We make servo motors and sell them from a catalogue to machine builders and to firms that rebuild machine tools. They keep asking for a flange-mounted 230 V servo motor with a holding brake, a resolver and a flange coupling.

1. Output: 13 N m at stall, 35 N m peak, and 5.4 kW at 5,000 rpm. It turns both ways on a metal mounting plate, in air up to 40 °C.
2. Customers' drives have a 325 V bus and give 24 A rms continuously and 60 A peak. They read a single-speed resolver (7 V, 10 kHz) and a contact that opens when the motor is too hot.
3. Cogging below 0.1 N m, for slow feeds.
4. Mounting: centring and bolt circle as on IEC flange FF130, with a 110 j6 pilot 3.5 mm high and four 9 mm holes on a 130 mm circle. M8 bolts and washers go in from the motor side.
5. Shaft end 24 k6 × 50 mm with an 8 mm key. The coupling drives a 19 mm shaft with a 6 mm key.
6. Side load 650 N, 25 mm in front of the flange. Bearing fatigue life 15,000 h at 5,000 rpm.
7. The brake holds 13 N m without power, with under 1° of play, and releases on 24 V less 10 %. A fitter must be able to check and reset it without disturbing the resolver's zero.
8. Room: 130 mm square, 380 mm behind the flange, connections up to 115 mm above the shaft. Mass up to 18 kg with coupling.
9. IP65.
10. Existing cables: a screened power cable of 15.5 mm (four cores of 4 mm², two of 0.75 mm²) leaves to the rear. The signal cable has a 19-pin size 16 bayonet plug and arrives from the front.
11. 3,000 a year. Factory cost up to €480, tooling up to €300,000.
12. We have machining, grinding, presswork, sheet metal, winding, heat treatment and painting. Suppliers cover castings, forgings, extrusions, plastics, rubber, springs and gears.

---

**What the limits leave**

5.4 kW at 5,000 rpm (524 rad/s) is 10.3 N m. Stall sets the copper, peak torque sets the joints and full speed sets the voltage. The flange leads to a 116 mm square frame. The machine's M8 washers need room behind it, so the body's corners are hollow, with 8.5 mm free radius round each bolt.

**Layout along the shaft**

| Choice | Taken | Rival, and why it loses |
|---|---|---|
| Stack length | 120 mm | 80 mm needs half as many turns again in the same slots: 9.6 instead of 6.4 A/mm². 160 mm brings the motor to 382 mm behind the flange |
| Body | Extrusion between cast ends | A cast can, 218 mm deep with 1° draft, tapers 3.8 mm a side, all to be bored away |
| Rear end | Bearing, resolver, then brake under the cover | With the brake further in, resetting it means removing the resolver and finding its zero again |
| Magnets | Buried in the rotor | Surface magnets rely on glue or a bandage, which takes up air gap. Each magnet pulls outward with 138 N at full speed (0.0265 kg × 0.019 m × 524²) |

Aluminium suits the body because iron is 2.7 times as heavy and conducts heat worse.

**From 20 A to 13 N m**

The stator has 24 slots and a 55 mm bore. The rotor is 54 mm across, so the gap is 0.5 mm. Each phase has four coils of 13 turns in series, wound with four 1.0 mm wires in hand (3.14 mm²).

I estimate 41 V between lines at 1,000 rpm. That gives √3 × 41 / 104.7 = 0.68 N m/A cold and about 0.65 hot, so stall needs 20 A. Peak torque needs about 56 A, allowing for saturation. At 5,000 rpm the motor generates 205 V unloaded. At 16 A, with the drive's phase advance, I estimate 204 V; a 325 V bus can supply 230 V.

Cogging repeats every 15°. Four rotor packs stepped by 3.75° cancel most of it. Two stamped sheets, each used both ways up, give all four angles on one straight key. The cost aim decides this: four different sheets would need more tooling.

**Heat, and a stator that must not slip**

At stall the copper loses 3 × 20² × 0.18 Ω = 216 W, and the released brake adds 25 W. I expect the body to shed about 4 W/K on its plate, which puts it near 100 °C.

The stack is shrunk in 0.19 mm tight. At rated output, with the housing at about 127 °C and the stack near 135 °C, some 0.07 mm remains. The 3 mm tube wall then presses with about 2.7 MPa and grips to roughly 800 N m at a friction of 0.15. The loosest fit, as the thermostat opens, leaves about 0.02 mm and 230 N m, over six times peak torque, so no pins are needed.

**Shaft, bearings and coupling**

The front 6205 is fixed and the rear 6204 floats against a wave washer, so the body can grow in heat. Their centres are 210.5 mm apart. The 650 N side load acts 46.5 mm ahead of the front bearing and loads it with 794 N, or about 830 N with the weight of rotor and coupling. Life is (14,000/830)³ million turns, about 16,000 h.

At the output keyway a 20 mm circle of shaft remains. It sees 22 MPa of shear at 35 N m. The brake's seat is weaker: a 12 mm circle, 62 MPa at 21 N m. Even doubled for the keyway's notch, that stays below the 150 MPa or so that C45 bears in reversed torsion. The output key presses on its hub with 2,917 N over 3 × 24 mm, or 41 MPa.

The coupling is two rigid flanged hubs with a pilot, three M5 bolts and three dowels. The bolts' friction alone carries about 120 N m (3 × 7 kN × 0.15 × 38 mm).

**A brake reset from behind**

Six springs of 125 N clamp a lined disc. Its linings are 76 by 64 mm, so two faces at 35 mm mean radius and a friction of 0.35 hold 750 × 0.35 × 2 × 0.035 = 18.4 N m. Brake parts are sized for 21 N m, at a friction of 0.40.

At the wear limit, a 0.45 mm gap, the springs still push with 726 N. The hot coil at 21.6 V should pull with about 830 N.

The disc rides on a hexagon with 0.46° of play, and the armature's guides add 0.27°. Shims set the gap to 0.25 mm, and a dial gauge reads it through holes in the fixed plate.

**Pieces**

| Pieces | Material | Process and what it asks |
|---|---|---|
| Housing | 6063-T6 | Extruded, bored, honed; one section throughout |
| Front shield | A356 | Gravity die-cast; 2° draft, 1 mm stock |
| End bell, rear housing, cover, terminal box, lid | A380 | Die-cast; even walls, at least 0.6° of outer draft |
| Stator and rotor sheets | M400-50A, 0.5 mm | Stamped; 720,000 stator sheets a year pay for the die |
| Shaft | C45 | Turned, milled, seal track hardened, ground |
| End rings | Brass C360 | Turned |
| Retainer, armature, pressure plate | S235 | Laser-cut; the last two ground flat |
| Brake pot | S235 | Turned, milled |
| Brake spacers | 11SMnPb30 | Turned |
| Brake hub, coupling hubs | C45 | Turned, keyways broached |
| Brake disc, linings | C45, phenolic compound | Laser-cut and broached; pressed |
| Brake springs | Spring steel | Coiled |
| Gaskets | FKM at the box's base, NBR at the lid | Die-cut |
| Nameplate, label | Brass C260, PET | Laser-cut; die-cut |

Magnets, insulation, wire, the brake coil, bearings, shaft seal, O-rings, resolver, thermostat, connectors, terminals and fasteners are bought.

**Joints, seals and leads**

All four body joints share one 105 mm register and one size of O-ring, 102 × 2, squeezed 25 %. Four M5 screws hold the front joint to about 145 N m by friction (4 × 4 kN × 0.15 × 60.5 mm).

The terminal box sits on the end bell, close to the winding's rear leads. Box and lid stand on metal stops, which set their gaskets' squeeze at 20 % and carry the earth. Three 4 mm² phase leads pass through a sleeved slot and a grommet to studs. The resolver's screened pairs share the grommet, on its far side. The gland faces rearward and the receptacle forward.

**Assembly and service**

1. Wind and impregnate the stator, then lower it into the housing at 200 °C. Fit the end bell.
2. Build and balance the rotor. Add its bearings and the front shield, then guide it in between centres.
3. Fit the wave washer and resolver, and trim the zero.
4. Fit the rear housing with the brake magnet. Stand the motor on its flange, lay in the brake, set the gap and close the cover.
5. Fit and wire the box, paint, then fit the shaft seal and coupling.

The end bell has four screws of its own, so bearing and resolver stay put even when the whole brake comes off. Slots in the cover's rim let it be levered off its O-ring.

**Check against the brief**

| Need | Verdict |
|---|---|
| 13 and 35 N m, 5.4 kW | To be tested, both ways. The sums need 20 A and 56 A, inside the drive's limits |
| Drive signals | Met: resolver to suit, thermostat opens at 155 °C |
| Cogging | To be tested; estimate 0.03 N m |
| Flange, shaft end, driven shaft | Met: 110 j6 pilot, four 9 mm holes on 130 mm; 24 k6 × 50 mm with 8 mm key; 19 mm bore with 6 mm key |
| Bearing life | Not shown: about 16,000 h for fatigue, but 18 N more on the front bearing uses up the margin. Magnetic side pull must be worked out, and a stronger bearing fitted if it adds more; it and grease life when hot to be tested |
| Brake torque and play | Torque met by calculation: 17.8 N m at the wear limit. Play not shown: 0.73° leaves the brake key 0.035 mm, so keyway and hexagon tolerances must be worked out |
| Brake release | To be tested |
| Reset without losing the zero | Met: the shims change from behind, with the resolver still screwed down |
| Room | Met: 116 mm wide, 342 mm behind the flange, 101 mm above the shaft |
| Mass | Met: about 16 kg |
| IP65 | To be tested |
| Cables | Met in size: 15.5 mm gland, six terminals, 19-pin size 16 receptacle. To be asked: does the power cable bear a box at 93 °C? |
| Cost and tooling | Not costed; €480 and €300,000 need checking against quotes. Served by the shared register, two rotor sheets and laser-cut brake plates |

Still open:
- The rating holds only on a mounting plate that carries heat away; the heat test must find its size for the catalogue.
- At rated output the end bell may reach 110 °C and the box 93 °C, which leaves the nitrile lid gasket little margin; it should be FKM, like the base's. Bell, box and the hotter housing also burn a hand at a touch, so before release the motor needs a hot-surface warning, which the model still lacks, and its manual must tell the machine builder to guard it without shutting off the air.
- The rigid coupling passes any misalignment on to the front bearing. The manual needs an alignment limit, not yet worked out; if machines can't keep it, the coupling must flex.

design.py (build123d, millimetres) builds the pieces and their assembly, and ends with product, the parts list, where each made piece names the folder of its shop programs. Its other words: bodies: what moves as one, the first standing still; joins: how the copies of a body hold; joints: a tree, each at 0 in the pose drawn; stops: copies that meet at the end of a range; springs: their two ends; cables: drawn only; order: each copy with the way it comes from, and how far; show: about six seconds of the product at work; in_place: wound, tied or threaded where it sits; yearly: how many are made in a year; spec: the ratings, loads, sizes and flows of such a product; drives: what moves each axis; tools: tool points with their payload. Part 1 of 3:

FILE: design.py
"""Flange-mounted brushless servo motor, 230 V, 13 N m at stall, 5.4 kW at 5000 rpm, with holding brake, resolver and flange coupling.

Round pieces are built about their own Z, which points to the rear, with Y up. A station is a distance behind the flange face.
The terminal box and what it holds are built upright, with Y to the rear.
"""

import functools
import math

from build123d import *


# Frame
FRAME = 116  # over the flats of flange and rear end
AXIS_H = FRAME / 2
FLANGE_T = 12
FLANGE_CORNER = 10
PILOT_D, PILOT_H = 110, 3.5  # IEC 60072 flange FF130, pilot j6
BOLT_CIRCLE, BOLT_HOLE = 130, 9  # IEC 60072 flange FF130
RECESS_D, RECESS_FLOOR = 97, 0.5
TIE_X, TIE_Y = 34, 50  # one tie screw; the others follow at quarter turns
TIE_SINK_D, TIE_SINK = 10, 7
REGISTER_D, SPIGOT_L, SPIGOT_PLAY = 105, 7, 0.08  # every body joint has this register
SPIGOT_BORE = 98
RING_GROOVE_D, RING_GROOVE_W, RING_CORD = 102, 2.65, 2  # O-ring 102 x 2
RING_AT = 3.2  # from the joint face to the middle of the groove
LEAD_IN = 0.5
STOCK = 0.5  # machining stock on the die castings
CAST_R = 0.8  # their inside corners
LEAD_PIN = (3.2, 6, 3)  # cores the start of an M4 hole: across, deep, draft
TAP_DRILL = {3: 2.5, 4: 3.3, 5: 4.2, 6: 5, 8: 6.8}
PITCH = {3: 0.5, 4: 0.7, 5: 0.8, 6: 1, 8: 1.25}
CLEAR = {3: 3.4, 4: 4.5, 5: 5.5}

# Stations
HOUSING_Z, BELL_Z, REAR_Z, COVER_Z, END_Z = FLANGE_T, 230, 288, 333, 340

# Front shield
SHIELD_DRAFT, SHIELD_STOCK = 2, 1
SHIELD_WEB = 6.5  # station of the web's rear face
SHIELD_HUB_D, SHIELD_RIB = 62, 4
SEAL_D, SEAL_OD, SEAL_W, SEAL_Z = 25, 35, 7, 2.5  # DIN 3760 seal 25 x 35 x 7
SEAL_LAND_D, SEAL_LAND_W = 30, 2
FRONT_BEARING = (25, 52, 15)  # 6205
FRONT_BEARING_Z = 14
FRONT_RELIEF_D = 45  # the shoulder bears on the outer ring only
RETAINER_CIRCLE, RETAINER_SINK_D, RETAINER_SEAT = 69, 6.4, 5
HEAD_SEAL = (3.5, 6, 1)  # DIN 7603 ring under each of the retainer's screws
RETAINER_OD, RETAINER_ID, RETAINER_T = 80, 44, 4.76
RETAINER_Z = FRONT_BEARING_Z + FRONT_BEARING[2]
SHIELD_HUB_END = RETAINER_Z - 0.3  # the retainer bears on the narrowest bearing too

# Housing
HOUSING_L = BELL_Z - HOUSING_Z
HOUSING_W, SIDE_W, SCOOP_R = 113, 78, 8
BOLT_ROOM = 8.5  # free radius round each mounting bolt: takes an ISO 7089 M8 washer
TUBE_D, CORE_D = 110, 102  # floor of the grooves; bore as extruded
GROOVES = [(8, 14), (17.5, 22.5), (26.5, 35)]  # from the middle of each side, both ways
RIB_R, PORT_R = 0.8, 4.3
PORT_THREAD, PORT_DEPTH = 16, 19  # M5 for the tie screws, M4 for the bell's
REGISTER_DEPTH = SPIGOT_L + 1
PLATE_Z, PLATE_L, PLATE_W, PLATE_T, PLATE_CORNER = 97, 110, 55, 0.46, 2  # nameplate
RIVET_PITCH = (102, 49)
RIVET_D, RIVET_L, RIVET_HOLE_DEPTH = 2, 4, 4.6
LABEL_Z, LABEL_L, LABEL_W, LABEL_T, LABEL_CORNER = 267, 68, 45, 0.2, 1.5

# Stator
SHEET = 0.5
STACK_Z, STACK_L = 65, 120
SHEETS = round(STACK_L / SHEET)
STATOR_OD, STATOR_BORE = 104, 55
STATOR_SHRINK = 0.19  # sheets within 0.01, seat H6; the housing goes on at 200 C, and still grips when the thermostat opens
STATOR_RELIEF_D, STATOR_RELIEF_L = 104.4, 2  # run-out of the hone at the stator's shoulder
SLOTS, COIL_SPAN = 24, 5
SLOT_MOUTH, SLOT_LIP_R, SLOT_NECK_R, SLOT_FLOOR_R = 2.2, 28.3, 29.3, 44
SLOT_NECK, SLOT_FLOOR, SLOT_CORNER = 3.9, 7.8, 1.5
LINER_T, LINER_CUFF = 0.25, 3
HEAD_IN_R, HEAD_OUT_R, HEAD_T = 32.5, 46.5, 4.4  # the end turns run outward on a spiral and so pass each other
HEAD_FROM, HEAD_TO = 8, 27  # beyond the stack
HEAD_END = STACK_Z + STACK_L + HEAD_TO
SEPARATOR_LAP, SEPARATOR_SHORT = 4, 5  # a phase separator runs on past each end of its end turn; its foot stops short of the coil's sides
CUFF_D, CUFF_L = 98.2, HEAD_TO + 2  # lines the housing round the end turns
THERMOSTAT, THERMOSTAT_R, THERMOSTAT_ANGLE = (18, 7, 4), 38.5, 105

# Rotor
ROTOR_OD, ROTOR_SEAT, SHEET_PLAY = 54, 28, 0.04
POLES, PACKS = 4, 4
PACK_L, PACK_SHEETS = STACK_L / PACKS, SHEETS // PACKS
PACK_SKEWS = [(k - (PACKS - 1) / 2) * 360 / SLOTS / PACKS for k in range(PACKS)]  # the poles step round by a quarter of a slot from pack to pack, which cancels the cogging
MAGNET_W, MAGNET_T, MAGNET_R, MAGNET_PLAY = 30, 4, 19, 0.1
MAGNET_L = PACK_L - 0.5  # it lies below both faces of its pack
BRIDGE, POLE_WEB, POCKET_LIP = 0.8, 1, 1
END_RING_D, END_RING_T, END_RING_PRESS = 50, 5, 0.05
ROTOR_NUT, ROTOR_NUT_PITCH = (ROTOR_SEAT, 42, 7, 5, 2), 1.5  # DIN 70852 M28 x 1.5: thread, outside, thick, and its slots' width and depth
ROTOR_NUT_Z = STACK_Z + STACK_L + END_RING_T
TAKE_UP = 1.5  # the nut clamps a stack that is this much too short or too long

# End bell, rear housing and cover
REAR_CORNER, OUTER_DRAFT, CORE_DRAFT = 12, 0.6, 1.4
WALL_T, TIE_FLOOR = 4, 5.5  # the second lies under the heads of the rear tie screws
TUBE_IN_D, TUBE_OUT_D = 101.4, 111.6  # the round wall at its root
BELL_POCKET_W, REAR_POCKET_W = 108, 110  # the hollow corners at their floor
DECK = 56.6  # milled seat of the box, above the axis
BELL_WINDOW_D = 33
REAR_BEARING = (20, 47, 14)  # 6204
REAR_BEARING_Z, BEARING_LEAD = BELL_Z - 5, 1  # the outer ring floats in a through bore
WAVE_OD, WAVE_ID, WAVE_T, WAVE_HIGH = 46.6, 39.2, 0.6, 2.2
BORE_CLIP_Z = REAR_BEARING_Z + REAR_BEARING[2] + WAVE_HIGH
BORE_CLIP_GROOVE, BORE_CLIP_SLOT, BORE_CLIP_T = 49.5, 1.85, 1.75  # DIN 472 47 x 1.75
BELL_NOSE_D, BELL_HUB_D, BELL_RIB, BELL_BOSS_D = 55, 59, (3, 5), 8.5  # the ribs: thick, high
RESOLVER_Z, RESOLVER_SEAT, RESOLVER_L = 246, 6, 20  # size 21 resolver
RESOLVER_OD, RESOLVER_GAP_D, RESOLVER_BORE, RESOLVER_SLEEVE_D = 52.4, 33, 17, 23
RESOLVER_FLANGE_D, RESOLVER_FLANGE_T, RESOLVER_CIRCLE, RESOLVER_START = 72, 2.5, 64, 30
RESOLVER_THREAD, RESOLVER_DEPTH = 7, 8.5  # M3
RESOLVER_RELIEF = (4.8, 10.5, 3)  # cores the bosses of these screws from the front
RESOLVER_NUT, RESOLVER_NUT_PITCH = (RESOLVER_BORE, 28, 5, 4, 2), 1  # DIN 981 KM3
RESOLVER_NUT_Z = RESOLVER_Z + RESOLVER_L
SOCKET_R, PLUG = 21.5, (13, 5, 6)  # the resolver's lead plug
WIRE_SLOT, WIRE_SLOT_R = (22, 7), 43.5  # takes the winding's leads through the bearing wall
SLEEVE_L, SLEEVE_WALL = 8, 0.5  # lines that slot
TIE_SPOT_D, BELL_SPOT_D, TIE_SPOT = 9, 7.5, 0.3
WALL_Z, SHAFT_WAY_D, BRAKE_WAY_D = REAR_Z - SPIGOT_L, 24, 8  # the wall that carries the brake, and its holes for shaft and leads
COVER_SCREW, COVER_BOSS_D, COVER_THREAD, COVER_DEPTH = 50.5, 8.4, 10.5, 13  # M4
COVER_RELIEF = (6.8, 29, 1.8)  # cores the bosses of the cover's screws from the front
COVER_T, COVER_WALL, COVER_DRAFT = END_Z - COVER_Z, 3, 2
PRY_SLOT = (24, 3.5, 2)  # at top and bottom, to lever the cover off its O-ring: wide, deep, high

# Brake
POT_OD, POT_BORE, POT_L = 96, 29, 30
POT_SPIGOT_L, POT_PLAY, POT_RIM_D = 12, 0.15, 96.4  # only the spigot is a fit
COIL_GROOVE = (52, 76, 23)  # inside, outside, deep
BRAKE_GAP = 0.25  # set again when it has worn to 0.45
SHIM = (4.06, 8, 0.5)  # DIN 988, chosen from 0.1 to 1 thick to set the gap
ARMATURE_T, PRESSURE_T = 6, 4.5  # ground from plate of 6.35 and 4.76
DISC_OD, DISC_T, LINING_ID, LINING_T = 76, 1.9, 64, 2.5  # disc and linings run 1 clear of the shims, which stand out from the spacers
PRESSURE_OD, PRESSURE_BORE = 95, 46
SPACER_CIRCLE, SPACER_D, SPACER_BORE, SPACER_PLAY, SPACER_EDGE, SPACER_START = 86, 7, 4.2, 0.2, 0.3, 30
SPACER_L = BRAKE_GAP + ARMATURE_T + DISC_T + 2 * LINING_T - SHIM[2]
POT_THREADS = (9.5, 14)  # M4, from the back and from the pole faces
SPRINGS, SPRING_POCKET_D, SPRING_POCKET = 6, 7.6, 22
SPRING_OD, SPRING_WIRE, SPRING_COILS, SPRING_FREE = 7.2, 1.4, 10, 28.5  # 20 N/mm: 125 N each as fitted
SPRING_L = SPRING_POCKET + BRAKE_GAP
POT_LEAD_D, POT_LEAD_ANGLE = 4.5, 60  # the potting fills this hole round the leads
POT_Z = WALL_Z + WALL_T
POLE_Z = POT_Z + POT_L
ARMATURE_Z = POLE_Z + BRAKE_GAP
DISC_Z = ARMATURE_Z + ARMATURE_T + LINING_T
PRESSURE_Z = POLE_Z + SPACER_L + SHIM[2]
HEX_AF, HEX_TURNED_D, HEX_PLAY, HEX_L = 38, 43, 0.08, 8  # with the spacers' play, 0.7 degrees of backlash
BRAKE_HUB_L, BRAKE_NECK_D = 24, 25
BRAKE_HUB_BREAK, BRAKE_HUB_LEAD = 0.3, (3.5, 2)  # the rear edge leads the disc on: across, along
BRAKE_HUB_CLEAR = 1.25  # from the hexagon to the armature: room for the body's tolerances, its growth in heat and the linings' wear
BRAKE_HUB_END = ARMATURE_Z + ARMATURE_T + BRAKE_HUB_CLEAR + HEX_L
BRAKE_HUB_Z = BRAKE_HUB_END - BRAKE_HUB_L

# Shaft
SHAFT_END_D, SHAFT_END_L = 24, 50  # IEC 60072 shaft end 24 k6 x 50
DRAW_D, DRAW_THREAD, DRAW_DEPTH, DRAW_SINK, DRAW_CONE_D = 8, 19, 25, (8.4, 6), 12.2  # DIN 332-D M8 centre hole, by which hubs are drawn on
SEAT_PRESS, SEAT_PLAY = 0.01, 0.02
COLLAR_D, WAIST_D, HUB_SEAT_D = 31, 26, 15
CLIP_GROOVE, CLIP_SLOT, CLIP_T = 23.9, 1.3, 1.2  # DIN 471 25 x 1.2
HUB_CLIP_GROOVE, HUB_CLIP_SLOT, HUB_CLIP_T = 14.3, 1.1, 1  # DIN 471 15 x 1
RELIEF_W, RELIEF = 2, 0.25  # at each ground shoulder
SHAFT_THREADS = [  # diameter, pitch, from station, to station; each begins with a relief two pitches wide
    (ROTOR_SEAT, ROTOR_NUT_PITCH, ROTOR_NUT_Z - TAKE_UP, ROTOR_NUT_Z + ROTOR_NUT[2] + 2 * TAKE_UP),
    (RESOLVER_BORE, RESOLVER_NUT_PITCH, RESOLVER_NUT_Z - 0.5, RESOLVER_NUT_Z + RESOLVER_NUT[2] + 2)]
SHAFT_TAIL = BRAKE_HUB_END + 3.5
CENTRE_D = 4
KEY_SIZES = {8: (7, 4, 3.3), 5: (5, 3, 2.3), 3: (3, 1.8, 1.4)}  # DIN 6885, by width: height, depth in the shaft, depth in the hub
KEY_B, BRAKE_KEY_B, RESOLVER_KEY_B = KEY_SIZES
KEY_H, KEY_SHAFT, KEY_HUB = KEY_SIZES[KEY_B]
OUTPUT_KEY = (-31, 32, SHAFT_END_D, KEY_B)  # middle, length, shaft, width
ROTOR_KEY = (STACK_Z + STACK_L / 2, 110, ROTOR_SEAT, KEY_B)
RESOLVER_KEY = (RESOLVER_Z + RESOLVER_L / 2, 10, RESOLVER_BORE, RESOLVER_KEY_B)  # clocks the resolver to the magnets
BRAKE_KEY = (BRAKE_HUB_Z + BRAKE_HUB_L / 2, 20, HUB_SEAT_D, BRAKE_KEY_B)
ROTOR_KEYWAY = (ROTOR_SEAT / 2 + KEY_HUB, KEY_B + SHEET_PLAY, 0.3)  # in the sheets: reach, width, corner
KEY_ANGLE = 120  # where the keyways stand

# Coupling
COUPLING_Z = -52  # where the flanges meet
HUB_D, HUB_L, COUPLING_D, COUPLING_T, COUPLING_EDGE, HUB_ROOT = 42, 37, 90, 10, 0.6, 1.5
COUPLING_CIRCLE, COUPLING_SINK_D, COUPLING_SINK, DOWEL_D, DOWEL_L, DOWEL_PLAY = 76, 9, 5.5, 4, 16, 0.1
COUPLING_PILOT_D, COUPLING_PILOT_H = 40, 2
OUTER_BORE, OUTER_KEY_B, OUTER_KEY_HUB = 19, 6, 2.8  # DIN 6885 keyway for a 19 shaft
SET_AT, SET_L, SET_SINK_D = 21, 6, 7.5  # set screws, from where the flanges meet

# Terminal box
BOX_Z, BOX_W, BOX_L, BOX_H, BOX_CORNER = 267, 100, 70, 35, 8
BOX_WALL, BOX_FLOOR, BOX_DRAFT, BOX_CORE_DRAFT = 3.5, 3, 1, 1.7
BASE_GASKET, BASE_GASKET_SET, BASE_GASKET_BAND = 2, 1.6, 4  # free, squeezed and wide
STOP_WASHER = (4.3, 12, BASE_GASKET_SET)  # DIN 7349: the box is clamped and earthed through four of these
BOX_UP = AXIS_H + DECK + BASE_GASKET_SET
HOLD_DOWN_PITCH, HOLD_DOWN_Y = (34, 33), -6.5  # M4
GROMMET_Y, GROMMET_HOLE, GROMMET_PANEL, GROMMET_BORE, GROMMET_OD, GROMMET_LIP = -5, 25, 2, 19, 31, 2
LID_SCREW_PITCH, LID_BOSS_D, LID_THREAD, LID_DEPTH = (87, 57), 12, 9.5, 12
LID_RELIEF = (6.4, 21, 2)  # cores the bosses of the lid's screws from below
LID_GASKET, LID_GASKET_SET = 1.5, 1.2  # free and squeezed
LID_FOOT_D, LID_GASKET_HOLE = 7.2, 7.6  # the lid stands on the box by a foot round each screw
LID_GASKET_OUTSIDE, LID_GASKET_WINDOW = (BOX_W - 0.6, BOX_L - 0.6, BOX_CORNER - 0.3), (BOX_W - 2 * BOX_WALL, BOX_L - 2 * BOX_WALL, 24)
LID_W, LID_L, LID_T, LID_CORNER, LID_DRAFT = 98, 68, 3.5, 7, 3
PANEL_W, PANEL_L, PANEL_H, PANEL_CUT, LID_WALL = 88, 58, 2.5, 11, 2.6
PAD_W, FRONT_PAD, REAR_PAD = 33, 35.3, 36.8  # milled seats of receptacle and gland, from the box's middle
PLUG_H, PLUG_HOLE = 17.5, 22.5
PLUG_FLANGE, PLUG_FLANGE_T, PLUG_SCREW_PITCH = 31, 1.6, 24.6  # flange and shell of MIL-DTL-26482, size 16
PLUG_SHELL_D, PLUG_SHELL_L, PLUG_BACK_D, PLUG_BACK_L = 25.4, 11.3, 22, 8
PLUG_GASKET, PLUG_GASKET_SET, TAG_T = 0.8, 0.65, 0.5
GLAND_UP, GLAND_D, GLAND_PITCH = 17, 25, 1.5  # M25 x 1.5 power entry
GLAND_RING = (25.2, 29, 1)
GLAND_TL, GLAND_S, GLAND_H, GLAND_HEX, GLAND_NECK, GLAND_SEAL, GLAND_BORE = 8, 29, 27, 6.5, 25.2, 21.2, 17.8
CABLE_D, SCREEN_D = 15.5, 12.6  # screened servo cable 4 G 4 + 2 x 0.75, over its sheath and over its braid
CORE_WIRE, BRAKE_WIRE, SIGNAL_WIRE, SIGNAL_PAIR = 3.6, 1.8, 1, 2.6  # wires of 4, 0.75 and 0.14 mm2, and a screened pair of the last
STUD_PITCH, BOARD_EAR, BOARD_W, BOARD_T, BOARD_H, STUD_L = 14, 9, 14, 4, 9, 8
POWER_BOARD, BRAKE_BOARD = (-31, 0, 3), (31, 7, 2)  # x, y, studs
BOARD_BOSS_D, BOARD_UP, BOARD_THREAD, BOARD_DEPTH = 7.5, 11, 7, 8.5  # M3
EARTH_AT, EARTH_BOSS_D, EARTH_UP, EARTH_THREAD, EARTH_DEPTH = (28, -20), 8.6, 16, 8.5, 10.5  # M4
LOCK_WASHER = (4.1, 7.6, 0.9)  # DIN 127 B, pressed flat
POWER_LUG, BRAKE_LUG = (1, 14, 5.6, 6), (0.8, 12, 3.2, 5)  # DIN 46234: sheet, reach, barrel, barrel length

ON_BASE = (Align.CENTER, Align.CENTER, Align.MIN)
HANGING = (Align.CENTER, Align.CENTER, Align.MAX)


def slope(angle):
    return math.tan(math.radians(angle))


def polar(r, angle):
    return r * math.cos(math.radians(angle)), r * math.sin(math.radians(angle))


def ring_of(circle, count, start=0):
    return [polar(circle / 2, start + k * 360 / count) for k in range(count)]


def grid_of(x, y):
    return [(-x / 2, -y / 2), (x / 2, -y / 2), (x / 2, y / 2), (-x / 2, y / 2)]


TIES = [(TIE_X, TIE_Y), (-TIE_Y, TIE_X), (-TIE_X, -TIE_Y), (TIE_Y, -TIE_X)]
BELL_SCREWS = [(-x, y) for x, y in TIES]
COVER_SCREWS = grid_of(2 * COVER_SCREW, 2 * COVER_SCREW)
HOLD_DOWN = [(x, HOLD_DOWN_Y + y) for x, y in grid_of(*HOLD_DOWN_PITCH)]
SPACERS = ring_of(SPACER_CIRCLE, 3, SPACER_START)
RESOLVER_SCREWS = ring_of(RESOLVER_CIRCLE, 3, RESOLVER_START)
POT_LEAD_AT = polar(sum(COIL_GROOVE[:2]) / 4, POT_LEAD_ANGLE)
COUPLING_BOLTS, COUPLING_DOWELS = ring_of(COUPLING_CIRCLE, 3, 60), ring_of(COUPLING_CIRCLE, 3)


def ears(x, y, studs):
    reach = (studs - 1) * STUD_PITCH / 2 + BOARD_EAR
    return [(x, y - reach), (x, y + reach)]


def studs_of(x, y, studs):
    return [(x, y + (k - (studs - 1) / 2) * STUD_PITCH) for k in range(studs)]


BOARD_SCREWS = ears(*POWER_BOARD) + ears(*BRAKE_BOARD)


def outline(points, plane=Plane.XY):
    """A face through points (u, v); a third number rounds that corner."""
    with BuildSketch(plane) as face:
        Polygon(*[p[:2] for p in points], align=None)
        for p in points:
            if len(p) > 2:
                fillet(face.vertices().sort_by_distance((*p[:2], 0))[0], p[2])
    return face.sketch


def section(points):
    """The half section of a round piece, through points (r, z)."""
    return outline(points, Plane.XZ)


def both_sides(points):
    """Points above the X axis, followed by their mirror images."""
    return [*points, *[(p[0], -p[1], *p[2:]) for p in reversed(points)]]


@functools.cache
def drilled(d, depth, thread=0, thread_depth=0):
    """A blind hole with its drill point, down from z = 0, and the thread in it."""
    with BuildPart() as hole:
        revolve(section([(0, 0), (d / 2, 0), (d / 2, -depth), (0, -depth - d / 2 * slope(20))]), Axis.Z)
        if thread:
            Cylinder(thread / 2, thread_depth, align=HANGING)
    return hole.part


@functools.cache
def core_pin(d, depth, draft):
    """A tapered pin of the die, down from z = 0, with a rounded end."""
    with BuildPart() as pin:
        revolve(section([(0, 0), (d / 2, 0), (d / 2 - depth * slope(draft), -depth, d / 6), (0, -depth)]), Axis.Z)
    return pin.part


def inner_edges(part, z):
    """The edges at height z where a wall meets the floor that it stands on."""
    def hollow(edge):
        middle, across = edge @ 0.5, (edge % 0.5).cross(Vector(0, 0, 1)) * 0.1
        return sum(part.is_inside(middle + way * across + (0, 0, up)) for way in (-1, 1) for up in (-0.1, 0.1)) == 3
    return [e for e in part.edges() if all(abs((e @ t).Z - z) < 1e-4 for t in (0, 0.5, 1)) and hollow(e)]


def tapped(d, thread_depth, depth):
    return drilled(TAP_DRILL[d], depth, d, thread_depth)


def facing_front(z):
    """The plane at z whose holes run to the rear."""
    return Plane((0, 0, z), x_dir=(1, 0, 0), z_dir=(0, 0, -1))


def flipped(points):
    return [(x, -y) for x, y in points]


def spigot_contour(face, way):
    """A spigot that stands on the joint face at z = face, from its tip to its root."""
    r, tip = (REGISTER_D - SPIGOT_PLAY) / 2, face + way * SPIGOT_L
    return [(r - LEAD_IN, tip), (r, tip - way * LEAD_IN), (r, face)]


def register_contour(face, way):
    """The bore that takes a spigot, from its mouth at z = face inward; the mouth leads the O-ring in."""
    r = REGISTER_D / 2
    return [(r + 0.5, face), (r, face + way * 1.2), (r, face + way * REGISTER_DEPTH)]


def ring_groove(face, way):
    middle, r = face + way * RING_AT, RING_GROOVE_D / 2
    return section([(r, middle - RING_GROOVE_W / 2), (r + 3, middle - RING_GROOVE_W / 2), (r + 3, middle + RING_GROOVE_W / 2), (r, middle + RING_GROOVE_W / 2)])


# ---------------------------------------------------------------- front shield

# The turned faces, each from the outside in
SHIELD_FACE = [(PILOT_D / 2, 0), (PILOT_D / 2, LEAD_IN - PILOT_H), (PILOT_D / 2 - LEAD_IN, -PILOT_H)]
SHIELD_RECESS = [(RECESS_D / 2 + LEAD_IN, -PILOT_H), (RECESS_D / 2, LEAD_IN - PILOT_H), (RECESS_D / 2, RECESS_FLOOR, 1.5), (SEAL_OD / 2 + LEAD_IN, RECESS_FLOOR)]
SHIELD_SEAL_BORE = [(SEAL_OD / 2 + LEAD_IN, RECESS_FLOOR), (SEAL_OD / 2, RECESS_FLOOR + 1.2), (SEAL_OD / 2, SEAL_Z + SEAL_W), (SEAL_LAND_D / 2, SEAL_Z + SEAL_W)]
SHIELD_BEARING_BORE = [
    (FRONT_BEARING[1] / 2 + LEAD_IN, SHIELD_HUB_END), (FRONT_BEARING[1] / 2, SHIELD_HUB_END - LEAD_IN), (FRONT_BEARING[1] / 2, FRONT_BEARING_Z),
    (FRONT_RELIEF_D / 2, FRONT_BEARING_Z), (FRONT_RELIEF_D / 2, SEAL_Z + SEAL_W + SEAL_LAND_W), (SEAL_LAND_D / 2, SEAL_Z + SEAL_W + SEAL_LAND_W)]


@functools.cache
def front_shield_casting():
    s, lean = SHIELD_STOCK, slope(SHIELD_DRAFT)
    tip, hub_end, land = FLANGE_T + SPIGOT_L, SHIELD_HUB_END + s, SEAL_Z + SEAL_W + SEAL_LAND_W + s
    pilot, recess, spigot, hub = PILOT_D / 2 + s, RECESS_D / 2 - s, REGISTER_D / 2 + s, SHIELD_HUB_D / 2
    seat, seal, hollow = FRONT_BEARING[1] / 2 - s, SEAL_LAND_D / 2 - s - 0.6, SPIGOT_BORE / 2 - 1
    with BuildPart() as casting:
        with BuildSketch(Plane.XY.offset(-s)):
            RectangleRounded(FRAME + 2 * s * lean, FRAME + 2 * s * lean, FLANGE_CORNER)
        extrude(amount=FLANGE_T + 2 * s, taper=SHIELD_DRAFT)
        Cylinder(spigot - 2, 4 * FLANGE_T, mode=Mode.SUBTRACT)
        revolve(section([  # pilot ring, spigot, web and hub
            (seal, SEAL_Z + SEAL_W - s), (SEAL_OD / 2 - s - 0.5, SEAL_Z + SEAL_W - s, 1.5), (SEAL_OD / 2 - s, -s), (recess - 1, -s, 2), (recess, -PILOT_H - s), (pilot, -PILOT_H - s), (pilot + 0.3, -s),
            (spigot + 0.4, FLANGE_T + s), (spigot, tip + s), (hollow, tip + s), (hollow - 0.7, SHIELD_WEB, 3),
            (hub + 0.9, SHIELD_WEB, 3), (hub, hub_end), (seat, hub_end), (seat - 0.8, FRONT_BEARING_Z + s, 1.5), (FRONT_RELIEF_D / 2 - s, FRONT_BEARING_Z + s),
            (FRONT_RELIEF_D / 2 - s - 0.3, land, 1.5), (seal + 0.3, land)]), Axis.Z)
        with BuildSketch(Plane.XY.offset(hub_end)):  # bosses of the retainer's screws
            with PolarLocations(RETAINER_CIRCLE / 2 - 1.5, 4):
                SlotCenterToCenter(3, 8)
        extrude(amount=SHIELD_WEB - 1 - hub_end, taper=-SHIELD_DRAFT)
        with BuildSketch(Plane.XY.offset(tip - 2)):  # ribs from the bosses to the spigot
            with PolarLocations((RETAINER_CIRCLE / 2 + hollow + 1) / 2, 4):
                Rectangle(hollow + 1 - RETAINER_CIRCLE / 2, SHIELD_RIB)
        extrude(amount=SHIELD_WEB + 1 - tip, taper=-SHIELD_DRAFT)
        for z in (SHIELD_WEB, FLANGE_T + s):
            fillet(inner_edges(casting.part, z), 1.5)
    return casting.part


def make_front_shield():
    far, tip, bosses = FRAME, FLANGE_T + SPIGOT_L, RETAINER_OD / 2 + 2
    with BuildPart() as shield:
        add(front_shield_casting())
        revolve(section([(far, 0), *SHIELD_FACE, *SHIELD_RECESS[:-1], *SHIELD_SEAL_BORE, *reversed(SHIELD_BEARING_BORE), (bosses, SHIELD_HUB_END),
                         (bosses, tip), *spigot_contour(FLANGE_T, 1), (far, FLANGE_T), (far, 40), (0, 40), (0, -10), (far, -10)]), Axis.Z, mode=Mode.SUBTRACT)
        revolve(ring_groove(FLANGE_T, 1), Axis.Z, mode=Mode.SUBTRACT)
        with Locations(facing_front(0)):
            with Locations(*ring_of(BOLT_CIRCLE, 4, 45)):
                CounterSinkHole(BOLT_HOLE / 2, BOLT_HOLE / 2 + LEAD_IN, counter_sink_angle=90)
            with Locations(*flipped(TIES)):
                CounterBoreHole(CLEAR[5] / 2, TIE_SINK_D / 2, TIE_SINK)
        with Locations(facing_front(RECESS_FLOOR)):
            with Locations(*ring_of(RETAINER_CIRCLE, 4)):
                CounterBoreHole(CLEAR[3] / 2, RETAINER_SINK_D / 2, RETAINER_SEAT - RECESS_FLOOR)
    return shield.part


def make_retainer():
    with BuildPart() as retainer:
        Cylinder(RETAINER_OD / 2, RETAINER_T, align=ON_BASE)
        Hole(RETAINER_ID / 2)
        with Locations(*ring_of(RETAINER_CIRCLE, 4)):
            Hole(3 / 2)
    return retainer.part


# ---------------------------------------------------------------- housing

@functools.cache
def housing_profile():
    with BuildSketch() as grooves:
        for near, far in GROOVES:
            with GridLocations(near + far, 1, 2, 1):
                Rectangle(far - near, 2 * HOUSING_W)
            with GridLocations(1, near + far, 1, 2):
                Rectangle(2 * HOUSING_W, far - near)
        Circle(TUBE_D / 2, mode=Mode.SUBTRACT)
    with BuildSketch() as profile:
        Rectangle(HOUSING_W, SIDE_W)
        Rectangle(SIDE_W, HOUSING_W)
        fillet(profile.vertices().sort_by_distance((0, 0, 0))[:4], SCOOP_R)  # the corners are hollow for the mounting bolts
        add(grooves.sketch, mode=Mode.SUBTRACT)
        with PolarLocations(0, 4):  # metal round the tie screws and the bell's
            with Locations((TIE_X, TIE_Y - PORT_R), (-TIE_X, TIE_Y - PORT_R)):
                SlotCenterToCenter(2 * PORT_R, 2 * PORT_R, rotation=90)
        with Locations(*ring_of(BOLT_CIRCLE, 4, 45)):
            Circle(BOLT_ROOM, mode=Mode.SUBTRACT)
        fillet([v for v in profile.vertices() if is_corner(profile.sketch, v)], RIB_R)
        Circle(CORE_D / 2, mode=Mode.SUBTRACT)
    return profile.sketch


def is_corner(sketch, vertex):
    """True where two edges meet at an angle."""
    at = Vector(vertex)
    ways = [e.tangent_at(end) for e in sketch.edges() for end in (0, 1) if (e.position_at(end) - at).length < 1e-4]
    return len(ways) == 2 and abs(ways[0].dot(ways[1])) < 0.99


STATOR_SHOULDER = STACK_Z - HOUSING_Z
STATOR_SEAT = [(STATOR_OD / 2, HOUSING_L - REGISTER_DEPTH - 1.5), (STATOR_OD / 2, STATOR_SHOULDER + STATOR_RELIEF_L)]
STATOR_RELIEF = [(STATOR_RELIEF_D / 2, STATOR_SHOULDER + STATOR_RELIEF_L), (STATOR_RELIEF_D / 2, STATOR_SHOULDER)]
NAMEPLATE_RIVETS = [(PLATE_Z + along, up) for along, up in grid_of(*RIVET_PITCH)]


def make_housing():
    with BuildPart() as housing:
        extrude(housing_profile(), amount=HOUSING_L)
        revolve(section([(0, 0), *register_contour(0, 1), (0, REGISTER_DEPTH)]), Axis.Z, mode=Mode.SUBTRACT)
        revolve(section([(0, HOUSING_L), *register_contour(HOUSING_L, -1), *STATOR_SEAT, *STATOR_RELIEF, (0, STATOR_SHOULDER)]), Axis.Z, mode=Mode.SUBTRACT)
        with Locations(*[Location((x, y, 0), (180, 0, 0)) for x, y in TIES], *[(x, y, HOUSING_L) for x, y in TIES]):
            add(tapped(5, PORT_THREAD, PORT_DEPTH), mode=Mode.SUBTRACT)
        with Locations(*[(x, y, HOUSING_L) for x, y in BELL_SCREWS]):
            add(tapped(4, PORT_THREAD, PORT_DEPTH), mode=Mode.SUBTRACT)
        with Locations(*[Location((-HOUSING_W / 2, up, z - HOUSING_Z), (0, -90, 0)) for z, up in NAMEPLATE_RIVETS]):
            add(drilled(RIVET_D, RIVET_HOLE_DEPTH), mode=Mode.SUBTRACT)
    return housing.part


def make_nameplate():
    with BuildPart() as plate:
        with BuildSketch():
            RectangleRounded(PLATE_L, PLATE_W, PLATE_CORNER)
            with Locations(*grid_of(*RIVET_PITCH)):
                Circle(RIVET_D / 2 + 0.2, mode=Mode.SUBTRACT)
        extrude(amount=PLATE_T)
    return plate.part


def make_label():
    with BuildPart() as label:
        with BuildSketch():
            RectangleRounded(LABEL_L, LABEL_W, LABEL_CORNER)
        extrude(amount=LABEL_T)
    return label.part


# ---------------------------------------------------------------- stator

def slot_side(inset=0):
    """One flank of a slot from neck to floor, inset by the liner."""
    return [(SLOT_NECK_R, SLOT_NECK / 2 - inset), (SLOT_FLOOR_R - inset, SLOT_FLOOR / 2 - 1.14 * inset, SLOT_CORNER - inset)]


SLOT_OUTLINE = both_sides([(STATOR_BORE / 2 - 1, SLOT_MOUTH / 2), (SLOT_LIP_R, SLOT_MOUTH / 2), *slot_side()])


def make_stator_lamination():
    with BuildPart() as sheet:
        with BuildSketch():
            Circle((STATOR_OD + STATOR_SHRINK) / 2)
            Circle(STATOR_BORE / 2, mode=Mode.SUBTRACT)
            with PolarLocations(0, SLOTS):
                add(outline(SLOT_OUTLINE), mode=Mode.SUBTRACT)
        extrude(amount=SHEET)
    return sheet.part


def make_slot_liner():
    with BuildPart() as liner:
        with BuildSketch():
            add(outline(both_sides(slot_side())))
            add(outline(both_sides(slot_side(LINER_T))), mode=Mode.SUBTRACT)
        extrude(amount=STACK_L / 2 + LINER_CUFF, both=True)
    return liner.part


def make_slot_wedge():
    with BuildPart() as wedge:
        extrude(outline(both_sides([(SLOT_LIP_R, SLOT_MOUTH / 2), (SLOT_NECK_R, SLOT_NECK / 2)])), amount=STACK_L / 2 + LINER_CUFF, both=True)
    return wedge.part


SPAN = COIL_SPAN * 360 / SLOTS


def head_radius(angle):
    return HEAD_IN_R + (HEAD_OUT_R - HEAD_IN_R) * angle / SPAN


HEAD_PATH = Edge.make_three_point_arc(*[polar(head_radius(a), a) for a in (-2, SPAN / 2, SPAN + 2)])


def make_coil():
    """13 turns of four wires of 1.0, drawn as one bundle: two sides in their slots, joined by the end turns."""
    end, side = STACK_L / 2, outline(both_sides(slot_side(LINER_T)))
    with BuildPart() as coil:
        with BuildSketch():
            with PolarLocations(0, 2, angular_range=SPAN, endpoint=True):
                add(side)
        extrude(amount=end + HEAD_FROM - 0.5)
        with BuildSketch(Plane.XY.offset(end + HEAD_FROM)):
            SlotArc(HEAD_PATH, HEAD_T)
        extrude(amount=HEAD_TO - HEAD_FROM)
        fillet(coil.faces().sort_by(Axis.Z)[-1].edges(), 1.5)
        with BuildSketch(Plane.XY.offset(end + LINER_CUFF + 1)):  # the second side turns outward under its neighbours
            with Locations(Rot(0, 0, SPAN)):
                with Locations(((SLOT_FLOOR_R - 6 + HEAD_OUT_R) / 2, 0)):
                    SlotCenterToCenter(HEAD_OUT_R - SLOT_FLOOR_R + 6, HEAD_T - 0.2)
        extrude(amount=HEAD_FROM - LINER_CUFF - 1.5)
        with Locations(*[(*polar(head_radius(a), a), end + HEAD_FROM) for a in (0, SPAN)]):
            Cylinder(HEAD_T / 2 - 0.5, 4)
        mirror(about=Plane.XY)
    return coil.part


def make_phase_separator():
    """Lies between an end turn and the next phase's, with a foot under it. Z is the axis of the end turn's arc and X its middle."""
    inner, outer, half = HEAD_PATH.radius - HEAD_T / 2, HEAD_PATH.radius + HEAD_T / 2, HEAD_PATH.length / 2
    with BuildPart() as separator:
        for reach, wide, high in ((half + SEPARATOR_LAP, inner, HEAD_TO - HEAD_FROM), (half - SEPARATOR_SHORT, outer, 0)):
            angle = math.degrees(reach / HEAD_PATH.radius)
            profile = outline([(inner - LINER_T, -LINER_T), (wide, -LINER_T), (wide, high), (inner - LINER_T, high)], Plane.XZ.rotated((0, 0, -angle)))
            revolve(profile, Axis.Z, 2 * angle)
    return separator.part


def make_winding_cuff():
    with BuildPart() as cuff:
        Cylinder(CUFF_D / 2 + LINER_T, CUFF_L, align=ON_BASE)
        Hole(CUFF_D / 2)
    return cuff.part


def make_thermostat():
    with BuildPart() as switch:
        Box(*THERMOSTAT, align=ON_BASE)
        fillet(switch.edges().filter_by(Axis.X), 1.2)
    return switch.part


# ---------------------------------------------------------------- shaft and rotor

SHAFT_STEPS = [  # diameter, up to station
    (SHAFT_END_D + SEAT_PRESS, 0), (FRONT_BEARING[0] + SEAT_PRESS, RETAINER_Z), (COLLAR_D, STACK_Z - END_RING_T), (ROTOR_SEAT, SHAFT_THREADS[0][3]),
    (WAIST_D, REAR_BEARING_Z), (REAR_BEARING[0] + SEAT_PRESS, RESOLVER_Z), (RESOLVER_BORE - SEAT_PLAY, SHAFT_THREADS[1][3]), (HUB_SEAT_D - SEAT_PLAY, SHAFT_TAIL)]


def shaft_contour():
    """The outline from the front end to the tail, as ground, without its grooves."""
    points, tail = [(SHAFT_END_D / 2 - 1, -SHAFT_END_L), (SHAFT_STEPS[0][0] / 2, 1 - SHAFT_END_L)], SHAFT_STEPS[-1][0] / 2
    for (d, z), (next_d, _) in zip(SHAFT_STEPS, SHAFT_STEPS[1:]):
        small, large = sorted((d / 2, next_d / 2))
        way, edge = (1 if next_d > d else -1), min(LEAD_IN, large - small - 0.7)
        ramp = edge <= 0 or z in [end for *_, end in SHAFT_THREADS]  # a low step, and the start of a thread
        step = [(small, z), (large, z + way * 2 * (large - small))] if ramp else [(small, z), (large - edge, z), (large, z + way * edge)]
        points += step[::way]
    return [*points, (tail, SHAFT_TAIL - 0.8), (tail - 0.8, SHAFT_TAIL)]


SHAFT_GROOVES = [  # from station, width, floor diameter: reliefs at the ground shoulders and the threads, and three circlip grooves
    (-RELIEF_W, RELIEF_W, SHAFT_END_D - 2 * RELIEF), (RETAINER_Z - RELIEF_W, RELIEF_W, FRONT_BEARING[0] - 2 * RELIEF), (STACK_Z - END_RING_T, RELIEF_W, ROTOR_SEAT - 2 * RELIEF),
    (REAR_BEARING_Z, RELIEF_W, REAR_BEARING[0] - 2 * RELIEF), (RESOLVER_Z, RELIEF_W, RESOLVER_BORE - 2 * RELIEF), (SHAFT_THREADS[1][3], RELIEF_W, HUB_SEAT_D - 2 * RELIEF),
    *[(start, 2 * pitch, d - 1.6 * pitch) for d, pitch, start, _ in SHAFT_THREADS],
    (FRONT_BEARING_Z - CLIP_SLOT, CLIP_SLOT, CLIP_GROOVE), (BRAKE_HUB_Z - HUB_CLIP_SLOT, HUB_CLIP_SLOT, HUB_CLIP_GROOVE), (BRAKE_HUB_END, HUB_CLIP_SLOT, HUB_CLIP_GROOVE)]
KEYS = [OUTPUT_KEY, ROTOR_KEY, RESOLVER_KEY, BRAKE_KEY]


def key_seat(middle, length, shaft, width):
    """The floor of a keyway in the shaft; the keyways lie toward +X."""
    return Plane((shaft / 2 - KEY_SIZES[width][1], 0, middle), x_dir=(0, 0, 1), z_dir=(1, 0, 0))


def make_shaft():
    with BuildPart() as shaft:
        revolve(section([(0, DRAW_CONE_D / 2 / slope(30) - SHAFT_END_L), (DRAW_CONE_D / 2, -SHAFT_END_L), *shaft_contour(),
                         (CENTRE_D / 2, SHAFT_TAIL), (0, SHAFT_TAIL - CENTRE_D / 2 / slope(30))]), Axis.Z)
        with Locations(facing_front(-SHAFT_END_L)):
            add(tapped(DRAW_D, DRAW_THREAD, DRAW_DEPTH), mode=Mode.SUBTRACT)
            add(drilled(*DRAW_SINK), mode=Mode.SUBTRACT)
        for z, width, d in SHAFT_GROOVES:
            revolve(section([(d / 2, z), (COLLAR_D, z), (COLLAR_D, z + width), (d / 2, z + width)]), Axis.Z, mode=Mode.SUBTRACT)
        for key in KEYS:
            with BuildSketch(key_seat(*key)):
                SlotOverall(key[1], key[3])
            extrude(amount=KEY_H, mode=Mode.SUBTRACT)
    return shaft.part


def pocket_outline():
    """A magnet's pocket on the X axis: a lip holds each end of the block, and an air barrier runs on toward the rim."""
    low, high, end = MAGNET_R - MAGNET_T / 2, MAGNET_R + MAGNET_T / 2 + MAGNET_PLAY, (MAGNET_W + MAGNET_PLAY) / 2
    web, rim = POLE_WEB / math.sqrt(2), ROTOR_OD / 2 - BRIDGE
    corner = (web + math.sqrt(2 * rim**2 - web**2)) / 2
    return both_sides([(low, end), (low + POCKET_LIP, end), (low + POCKET_LIP, low + POCKET_LIP - web, 0.4), (corner, corner - web, 0.4), (high, math.sqrt(rim**2 - high**2), 0.4)])


def rotor_sheet(skew):
    """The keyway lies between two poles, off their middle by the skew. The front packs are the rear ones turned over."""
    with BuildPart() as sheet:
        with BuildSketch():
            Circle(ROTOR_OD / 2)
            Circle((ROTOR_SEAT + SHEET_PLAY) / 2, mode=Mode.SUBTRACT)
            RectangleRounded(*ROTOR_KEYWAY, align=(Align.MIN, Align.CENTER), mode=Mode.SUBTRACT)
            with PolarLocations(0, POLES, 45 + skew):
                add(outline(pocket_outline()), mode=Mode.SUBTRACT)
        extrude(amount=SHEET)
    return sheet.part


def make_rotor_lamination():  # of the two middle packs
    return rotor_sheet(PACK_SKEWS[2])


def make_outer_rotor_lamination():  # of the first and the last pack
    return rotor_sheet(PACK_SKEWS[3])


def make_magnet():
    with BuildPart() as magnet:
        Box(MAGNET_T, MAGNET_W, MAGNET_L, align=ON_BASE)
        chamfer(magnet.edges().filter_by(Axis.Z), 0.3)
    return magnet.part


def bush_section(bore, d, length, edge=LEAD_IN):
    """A plain ring with all four edges broken."""
    a, b = bore / 2, d / 2
    return section([(a + edge, 0), (b - edge, 0), (b, edge), (b, length - edge), (b - edge, length), (a + edge, length), (a, length - edge), (a, edge)])


def make_end_ring():  # shrunk on, with a nut behind the rear one; the rotor is balanced on these rings
    with BuildPart() as ring:
        revolve(bush_section(ROTOR_SEAT - END_RING_PRESS, END_RING_D, END_RING_T), Axis.Z)
    return ring.part


# ---------------------------------------------------------------- coupling

def hub_outside(way):
    """Hub and flange from the hub's end to the joint face at z = 0; way is the side that the hub stands on."""
    r, rim, e = HUB_D / 2, COUPLING_D / 2, COUPLING_EDGE
    points = [(r - 1, HUB_L), (r, HUB_L - 1), (r, COUPLING_T, HUB_ROOT), (rim - e, COUPLING_T), (rim, COUPLING_T - e), (rim, e), (rim - e, 0)]
    return [(p[0], way * p[1], *p[2:]) for p in points]


INNER_PILOT = [(COUPLING_PILOT_D / 2 - SEAT_PLAY, 0), (COUPLING_PILOT_D / 2 - SEAT_PLAY, LEAD_IN - COUPLING_PILOT_H), (COUPLING_PILOT_D / 2 - LEAD_IN, -COUPLING_PILOT_H)]
INNER_BORE = [(SHAFT_END_D / 2 + LEAD_IN, -COUPLING_PILOT_H), (SHAFT_END_D / 2, LEAD_IN - COUPLING_PILOT_H), (SHAFT_END_D / 2, HUB_L - LEAD_IN), (SHAFT_END_D / 2 + LEAD_IN, HUB_L)]
OUTER_RECESS = [(COUPLING_PILOT_D / 2 + LEAD_IN, 0), (COUPLING_PILOT_D / 2, -LEAD_IN), (COUPLING_PILOT_D / 2, -COUPLING_PILOT_H - 0.5)]
OUTER_BORE_CONTOUR = [(OUTER_BORE / 2 + LEAD_IN, -COUPLING_PILOT_H - 0.5), (OUTER_BORE / 2, -COUPLING_PILOT_H - 1), (OUTER_BORE / 2, LEAD_IN - HUB_L), (OUTER_BORE / 2 + LEAD_IN, -HUB_L)]


def set_screw_hole(z):
    """M6 from the hub's outside into the keyway."""
    with BuildPart() as hole:
        with Locations(Location((HUB_D / 2, 0, z), (0, 90, 0))):
            Cylinder(6 / 2, HUB_D / 2, align=HANGING)
            Cone(0.1, SET_SINK_D / 2, SET_SINK_D / 2 - 0.1, align=HANGING)
    return hole.part


def make_inner_hub():
    with BuildPart() as hub:
        revolve(section([*hub_outside(1), *INNER_PILOT, *INNER_BORE]), Axis.Z)
        Box(SHAFT_END_D / 2 + KEY_HUB, KEY_B, 3 * HUB_L, align=(Align.MIN, Align.CENTER, Align.CENTER), mode=Mode.SUBTRACT)
        add(set_screw_hole(SET_AT), mode=Mode.SUBTRACT)
        with Locations(*COUPLING_BOLTS):
            Hole(5 / 2)
        with Locations(*COUPLING_DOWELS):
            Hole(DOWEL_D / 2 - SEAT_PRESS)
    return hub.part


def make_outer_hub():
    with BuildPart() as hub:
        revolve(section([*hub_outside(-1), *OUTER_RECESS, *OUTER_BORE_CONTOUR]), Axis.Z)
        Box(OUTER_BORE / 2 + OUTER_KEY_HUB, OUTER_KEY_B, 3 * HUB_L, align=(Align.MIN, Align.CENTER, Align.CENTER), mode=Mode.SUBTRACT)
        add(set_screw_hole(-SET_AT), mode=Mode.SUBTRACT)
        with Locations(facing_front(-COUPLING_T)):
            with Locations(*flipped(COUPLING_BOLTS)):
                CounterBoreHole(CLEAR[5] / 2, COUPLING_SINK_D / 2, COUPLING_SINK)
        with Locations(*COUPLING_DOWELS):
            Hole((DOWEL_D + DOWEL_PLAY) / 2)
    return hub.part


# ---------------------------------------------------------------- brake

SPRING_SEATS, GAUGE_HOLES = ring_of(SPACER_CIRCLE, SPRINGS), ring_of(SPACER_CIRCLE, 3, SPACER_START + 60)
POT_SPIGOT_R = (POT_OD - POT_PLAY) / 2
POT_SPIGOT = [(POT_SPIGOT_R - LEAD_IN, 0), (POT_SPIGOT_R, LEAD_IN), (POT_SPIGOT_R, POT_SPIGOT_L), (POT_RIM_D / 2, POT_SPIGOT_L + 1)]


def make_brake_pot():
    inside, outside, deep = COIL_GROOVE
    r = POT_RIM_D / 2
    with BuildPart() as pot:
        revolve(section([(POT_BORE / 2, 0), *POT_SPIGOT, (r, POT_L - LEAD_IN), (r - LEAD_IN, POT_L), (POT_BORE / 2, POT_L)]), Axis.Z)
        with BuildSketch(Plane.XY.offset(POT_L)):
            Circle(outside / 2)
            Circle(inside / 2, mode=Mode.SUBTRACT)
        extrude(amount=-deep, mode=Mode.SUBTRACT)
        with Locations(*[(x, y, POT_L) for x, y in SPRING_SEATS]):
            Cylinder(SPRING_POCKET_D / 2, SPRING_POCKET, align=HANGING, mode=Mode.SUBTRACT)
        with Locations(*SPACERS):
            Hole(TAP_DRILL[4] / 2)
            Cylinder(4 / 2, POT_THREADS[0], align=ON_BASE, mode=Mode.SUBTRACT)
            with Locations((0, 0, POT_L)):
                Cylinder(4 / 2, POT_THREADS[1], align=HANGING, mode=Mode.SUBTRACT)
        with Locations(POT_LEAD_AT):
            Hole(POT_LEAD_D / 2)
    return pot.part


def make_brake_coil():
    """930 turns of 0.425 wire, 23 ohm cold and 32 hot, potted 1 below the pole faces."""
    inside, outside, deep = COIL_GROOVE
    with BuildPart() as coil:
        revolve(bush_section(inside + 0.2, outside - 0.2, deep - 1, 0.3), Axis.Z)
    return coil.part


def make_brake_spring():
    with BuildPart() as spring:
        Cylinder(SPRING_OD / 2, SPRING_L, align=ON_BASE)
        Hole(SPRING_OD / 2 - SPRING_WIRE)
    return spring.part


def make_armature():
    with BuildPart() as armature:
        with BuildSketch() as plate:
            Circle(POT_OD / 2)
            with PolarLocations(SPACER_CIRCLE / 2 + 5, 3, SPACER_START):  # the spacers guide it and take the braking torque
                SlotCenterToCenter(10, SPACER_D + SPACER_PLAY, mode=Mode.SUBTRACT)
            fillet([v for v in plate.vertices() if is_corner(plate.sketch, v)], 1)
            Circle(POT_BORE / 2, mode=Mode.SUBTRACT)
        extrude(amount=ARMATURE_T)
    return armature.part


def make_pressure_plate():
    with BuildPart() as plate:
        Cylinder(PRESSURE_OD / 2, PRESSURE_T, align=ON_BASE)
        Hole(PRESSURE_BORE / 2)
        with Locations(*SPACERS, *GAUGE_HOLES):  # through the second three a dial gauge reads the armature's stroke
            Hole(CLEAR[4] / 2)
    return plate.part


def make_brake_disc(stock=0):
    """stock is what the laser leaves on the hexagon for the broach."""
    with BuildPart() as disc:
        with BuildSketch():
            Circle(DISC_OD / 2)
            RegularPolygon((HEX_AF + HEX_PLAY) / 2 - stock, 6, major_radius=False, mode=Mode.SUBTRACT)
        extrude(amount=DISC_T)
    return disc.part


def make_brake_lining():
    with BuildPart() as lining:
        Cylinder(DISC_OD / 2, LINING_T, align=ON_BASE)
        Hole(LINING_ID / 2)
    return lining.part

def make_brake_spacer():
    with BuildPart() as spacer:
        Cylinder(SPACER_D / 2, SPACER_L, align=ON_BASE)
        chamfer(spacer.edges().filter_by(GeomType.CIRCLE), SPACER_EDGE)
        Hole(SPACER_BORE / 2)
    return spacer.part


def hub_keyway(bore, width, length):
    """From the axis toward +X, right through a hub that stands on z = 0."""
    return Box(bore / 2 + KEY_SIZES[width][2], width, length, align=(Align.MIN, Align.CENTER, Align.MIN), mode=Mode.PRIVATE)


NECK_L = BRAKE_HUB_L - HEX_L
BRAKE_HUB_NECK = [(BRAKE_NECK_D / 2 - BRAKE_HUB_BREAK, 0), (BRAKE_NECK_D / 2, BRAKE_HUB_BREAK), (BRAKE_NECK_D / 2, NECK_L, CAST_R), (HEX_TURNED_D / 2, NECK_L)]
BRAKE_HUB_RIM = [(HEX_TURNED_D / 2, BRAKE_HUB_L - BRAKE_HUB_LEAD[1]), (HEX_TURNED_D / 2 - BRAKE_HUB_LEAD[0], BRAKE_HUB_L)]


def make_brake_hub():
    bore, e = HUB_SEAT_D / 2, BRAKE_HUB_BREAK
    with BuildPart() as hub:
        revolve(section([(bore, e), (bore + e, 0), *BRAKE_HUB_NECK, *BRAKE_HUB_RIM, (bore + e, BRAKE_HUB_L), (bore, BRAKE_HUB_L - e)]), Axis.Z)
        with BuildSketch():
            RegularPolygon(HEX_AF / 2, 6, major_radius=False)
        extrude(amount=BRAKE_HUB_L, mode=Mode.INTERSECT)
        add(hub_keyway(HUB_SEAT_D, BRAKE_KEY_B, BRAKE_HUB_L), mode=Mode.SUBTRACT)
    return hub.part


# ---------------------------------------------------------------- end bell, rear housing and cover

def rear_width(station):
    """Bell and rear housing share one draft and reach the frame's size at the cover."""
    return FRAME - 2 * (COVER_Z - station) * slope(OUTER_DRAFT)


def square_shell(front, back):
    """The outer body between two stations as cast, with z = 0 at the front one."""
    width = rear_width(back + STOCK)
    with BuildPart() as shell:
        with BuildSketch(Plane.XY.offset(back - front + STOCK)):
            RectangleRounded(width, width, REAR_CORNER + (width - FRAME) / 2)
        extrude(amount=front - back - 2 * STOCK, taper=OUTER_DRAFT)
    return shell.part


def corner_pockets(width, z, boss=0):
    """The four hollows between the round wall and the square one, at their floor."""
    half, tube, tip, corner = width / 2, TUBE_OUT_D / 2, 1.5, REAR_CORNER - 4.5
    along = math.sqrt((tube + tip) ** 2 - (half - tip) ** 2)
    x, y = along * tube / (tube + tip), (half - tip) * tube / (tube + tip)
    with BuildSketch() as pocket:
        with BuildLine():
            FilletPolyline((along, half), (half, half), (half, along), radius=corner)
            TangentArc((half, along), (y, x), tangent=(0, -1))
            RadiusArc((y, x), (x, y), -tube)
            TangentArc((along, half), (x, y), tangent=(-1, 0))
        make_face()
        if boss:
            with Locations((COVER_SCREW + 5, COVER_SCREW + 5)):
                RectangleRounded(boss + 10, boss + 10, boss / 2, mode=Mode.SUBTRACT)
            fillet([v for v in pocket.vertices() if is_corner(pocket.sketch, v)], 1)
    with BuildSketch(Plane.XY.offset(z)) as pockets:
        with PolarLocations(0, 4):
            add(pocket.sketch)
    return pockets.sketch


def spigot_blank():
    """A spigot as cast, in front of z = 0, with its stock."""
    r = REGISTER_D / 2 + STOCK
    return section([(0, -SPIGOT_L - STOCK), (r, -SPIGOT_L - STOCK), (r + 0.3, 0), (0, 0)])


def round_room(length, *foot):
    """The room inside the round wall, drawn to the rear; foot leads from its floor to the wall's root."""
    r, root = foot[-1]
    return section([*foot, (r + (length - root) * slope(CORE_DRAFT), length), (0, length), (0, foot[0][1])])


def joint_cuts(length):
    """What the lathe takes off a body ring: the front face round its spigot, the rear face and its register."""
    front = section([(FRAME, 0), *reversed(spigot_contour(0, -1)), (REGISTER_D / 2 - LEAD_IN, -2 * SPIGOT_L), (FRAME, -2 * SPIGOT_L)])
    back = section([(FRAME, length), *register_contour(length, -1), (SPIGOT_BORE / 2, length - REGISTER_DEPTH), (SPIGOT_BORE / 2, length + 2), (FRAME, length + 2)])
    return [front, ring_groove(0, -1), back]


BELL_L, REAR_L = REAR_Z - BELL_Z, COVER_Z - REAR_Z
BELL_HUB_END = RESOLVER_Z + RESOLVER_SEAT - BELL_Z
BELL_STEP = BELL_HUB_END - RESOLVER_SEAT - 0.3
BELL_BORE = [  # from the rear: the resolver's seat, then the bearing's
    (RESOLVER_OD / 2 + LEAD_IN, BELL_HUB_END), (RESOLVER_OD / 2, BELL_HUB_END - LEAD_IN), (RESOLVER_OD / 2, BELL_STEP),
    (REAR_BEARING[1] / 2 + LEAD_IN, BELL_STEP), (REAR_BEARING[1] / 2, BELL_STEP - LEAD_IN),
    (REAR_BEARING[1] / 2, BEARING_LEAD - SPIGOT_L), (REAR_BEARING[1] / 2 + BEARING_LEAD, -SPIGOT_L)]


@functools.cache
def end_bell_casting():
    nose, top, step, lean = -SPIGOT_L - STOCK, BELL_HUB_END + STOCK, BELL_STEP + STOCK, slope(2)
    bore, seat = REAR_BEARING[1] / 2 - STOCK, RESOLVER_OD / 2 - STOCK
    with BuildPart() as casting:
        add(square_shell(BELL_Z, REAR_Z))
        revolve(spigot_blank(), Axis.Z)
        revolve(section([(BELL_NOSE_D / 2, nose), (SPIGOT_BORE / 2, nose), (SPIGOT_BORE / 2 - 0.5, 0), (BELL_NOSE_D / 2 + 0.5, 0)]), Axis.Z, mode=Mode.SUBTRACT)  # before the bearing wall
        revolve(round_room(BELL_L + STOCK, (TUBE_IN_D / 2, WALL_T)), Axis.Z, mode=Mode.SUBTRACT)
        extrude(corner_pockets(BELL_POCKET_W, WALL_T), amount=BELL_L, taper=-CORE_DRAFT, mode=Mode.SUBTRACT)
        with BuildSketch(Plane.XY.offset(WALL_T)) as hub:  # bearing hub, with the bosses of the resolver's screws
            Circle(BELL_HUB_D / 2)
            with PolarLocations(RESOLVER_CIRCLE / 2 - 2, 3, RESOLVER_START):
                SlotCenterToCenter(4, BELL_BOSS_D)
            fillet([v for v in hub.vertices() if is_corner(hub.sketch_local, v)], 1.5)
        extrude(amount=top - WALL_T, taper=1.2)
        with BuildSketch(Plane.XY.offset(WALL_T + BELL_RIB[1])):  # ribs
            with PolarLocations((RESOLVER_CIRCLE + TUBE_IN_D + 2) / 4, 3, RESOLVER_START):
                Rectangle((TUBE_IN_D + 2 - RESOLVER_CIRCLE) / 2, BELL_RIB[0])
        extrude(amount=-BELL_RIB[1] - 1, taper=-4)
        for z in (-STOCK, 0, WALL_T):
            fillet(inner_edges(casting.part, z), CAST_R)
        revolve(section([(0, nose), (bore - (step - nose) * lean, nose), (bore, step), (seat - 0.3, step, CAST_R), (seat, top), (0, top)]), Axis.Z, mode=Mode.SUBTRACT)
        with BuildSketch():  # way of the winding's leads
            with Locations((0, WIRE_SLOT_R)):
                SlotOverall(*WIRE_SLOT)
        extrude(amount=WALL_T + 1, taper=-2, mode=Mode.SUBTRACT)
        with Locations(facing_front(0)):
            with Locations(*flipped(RESOLVER_SCREWS)):
                add(core_pin(*RESOLVER_RELIEF), mode=Mode.SUBTRACT)
    return casting.part
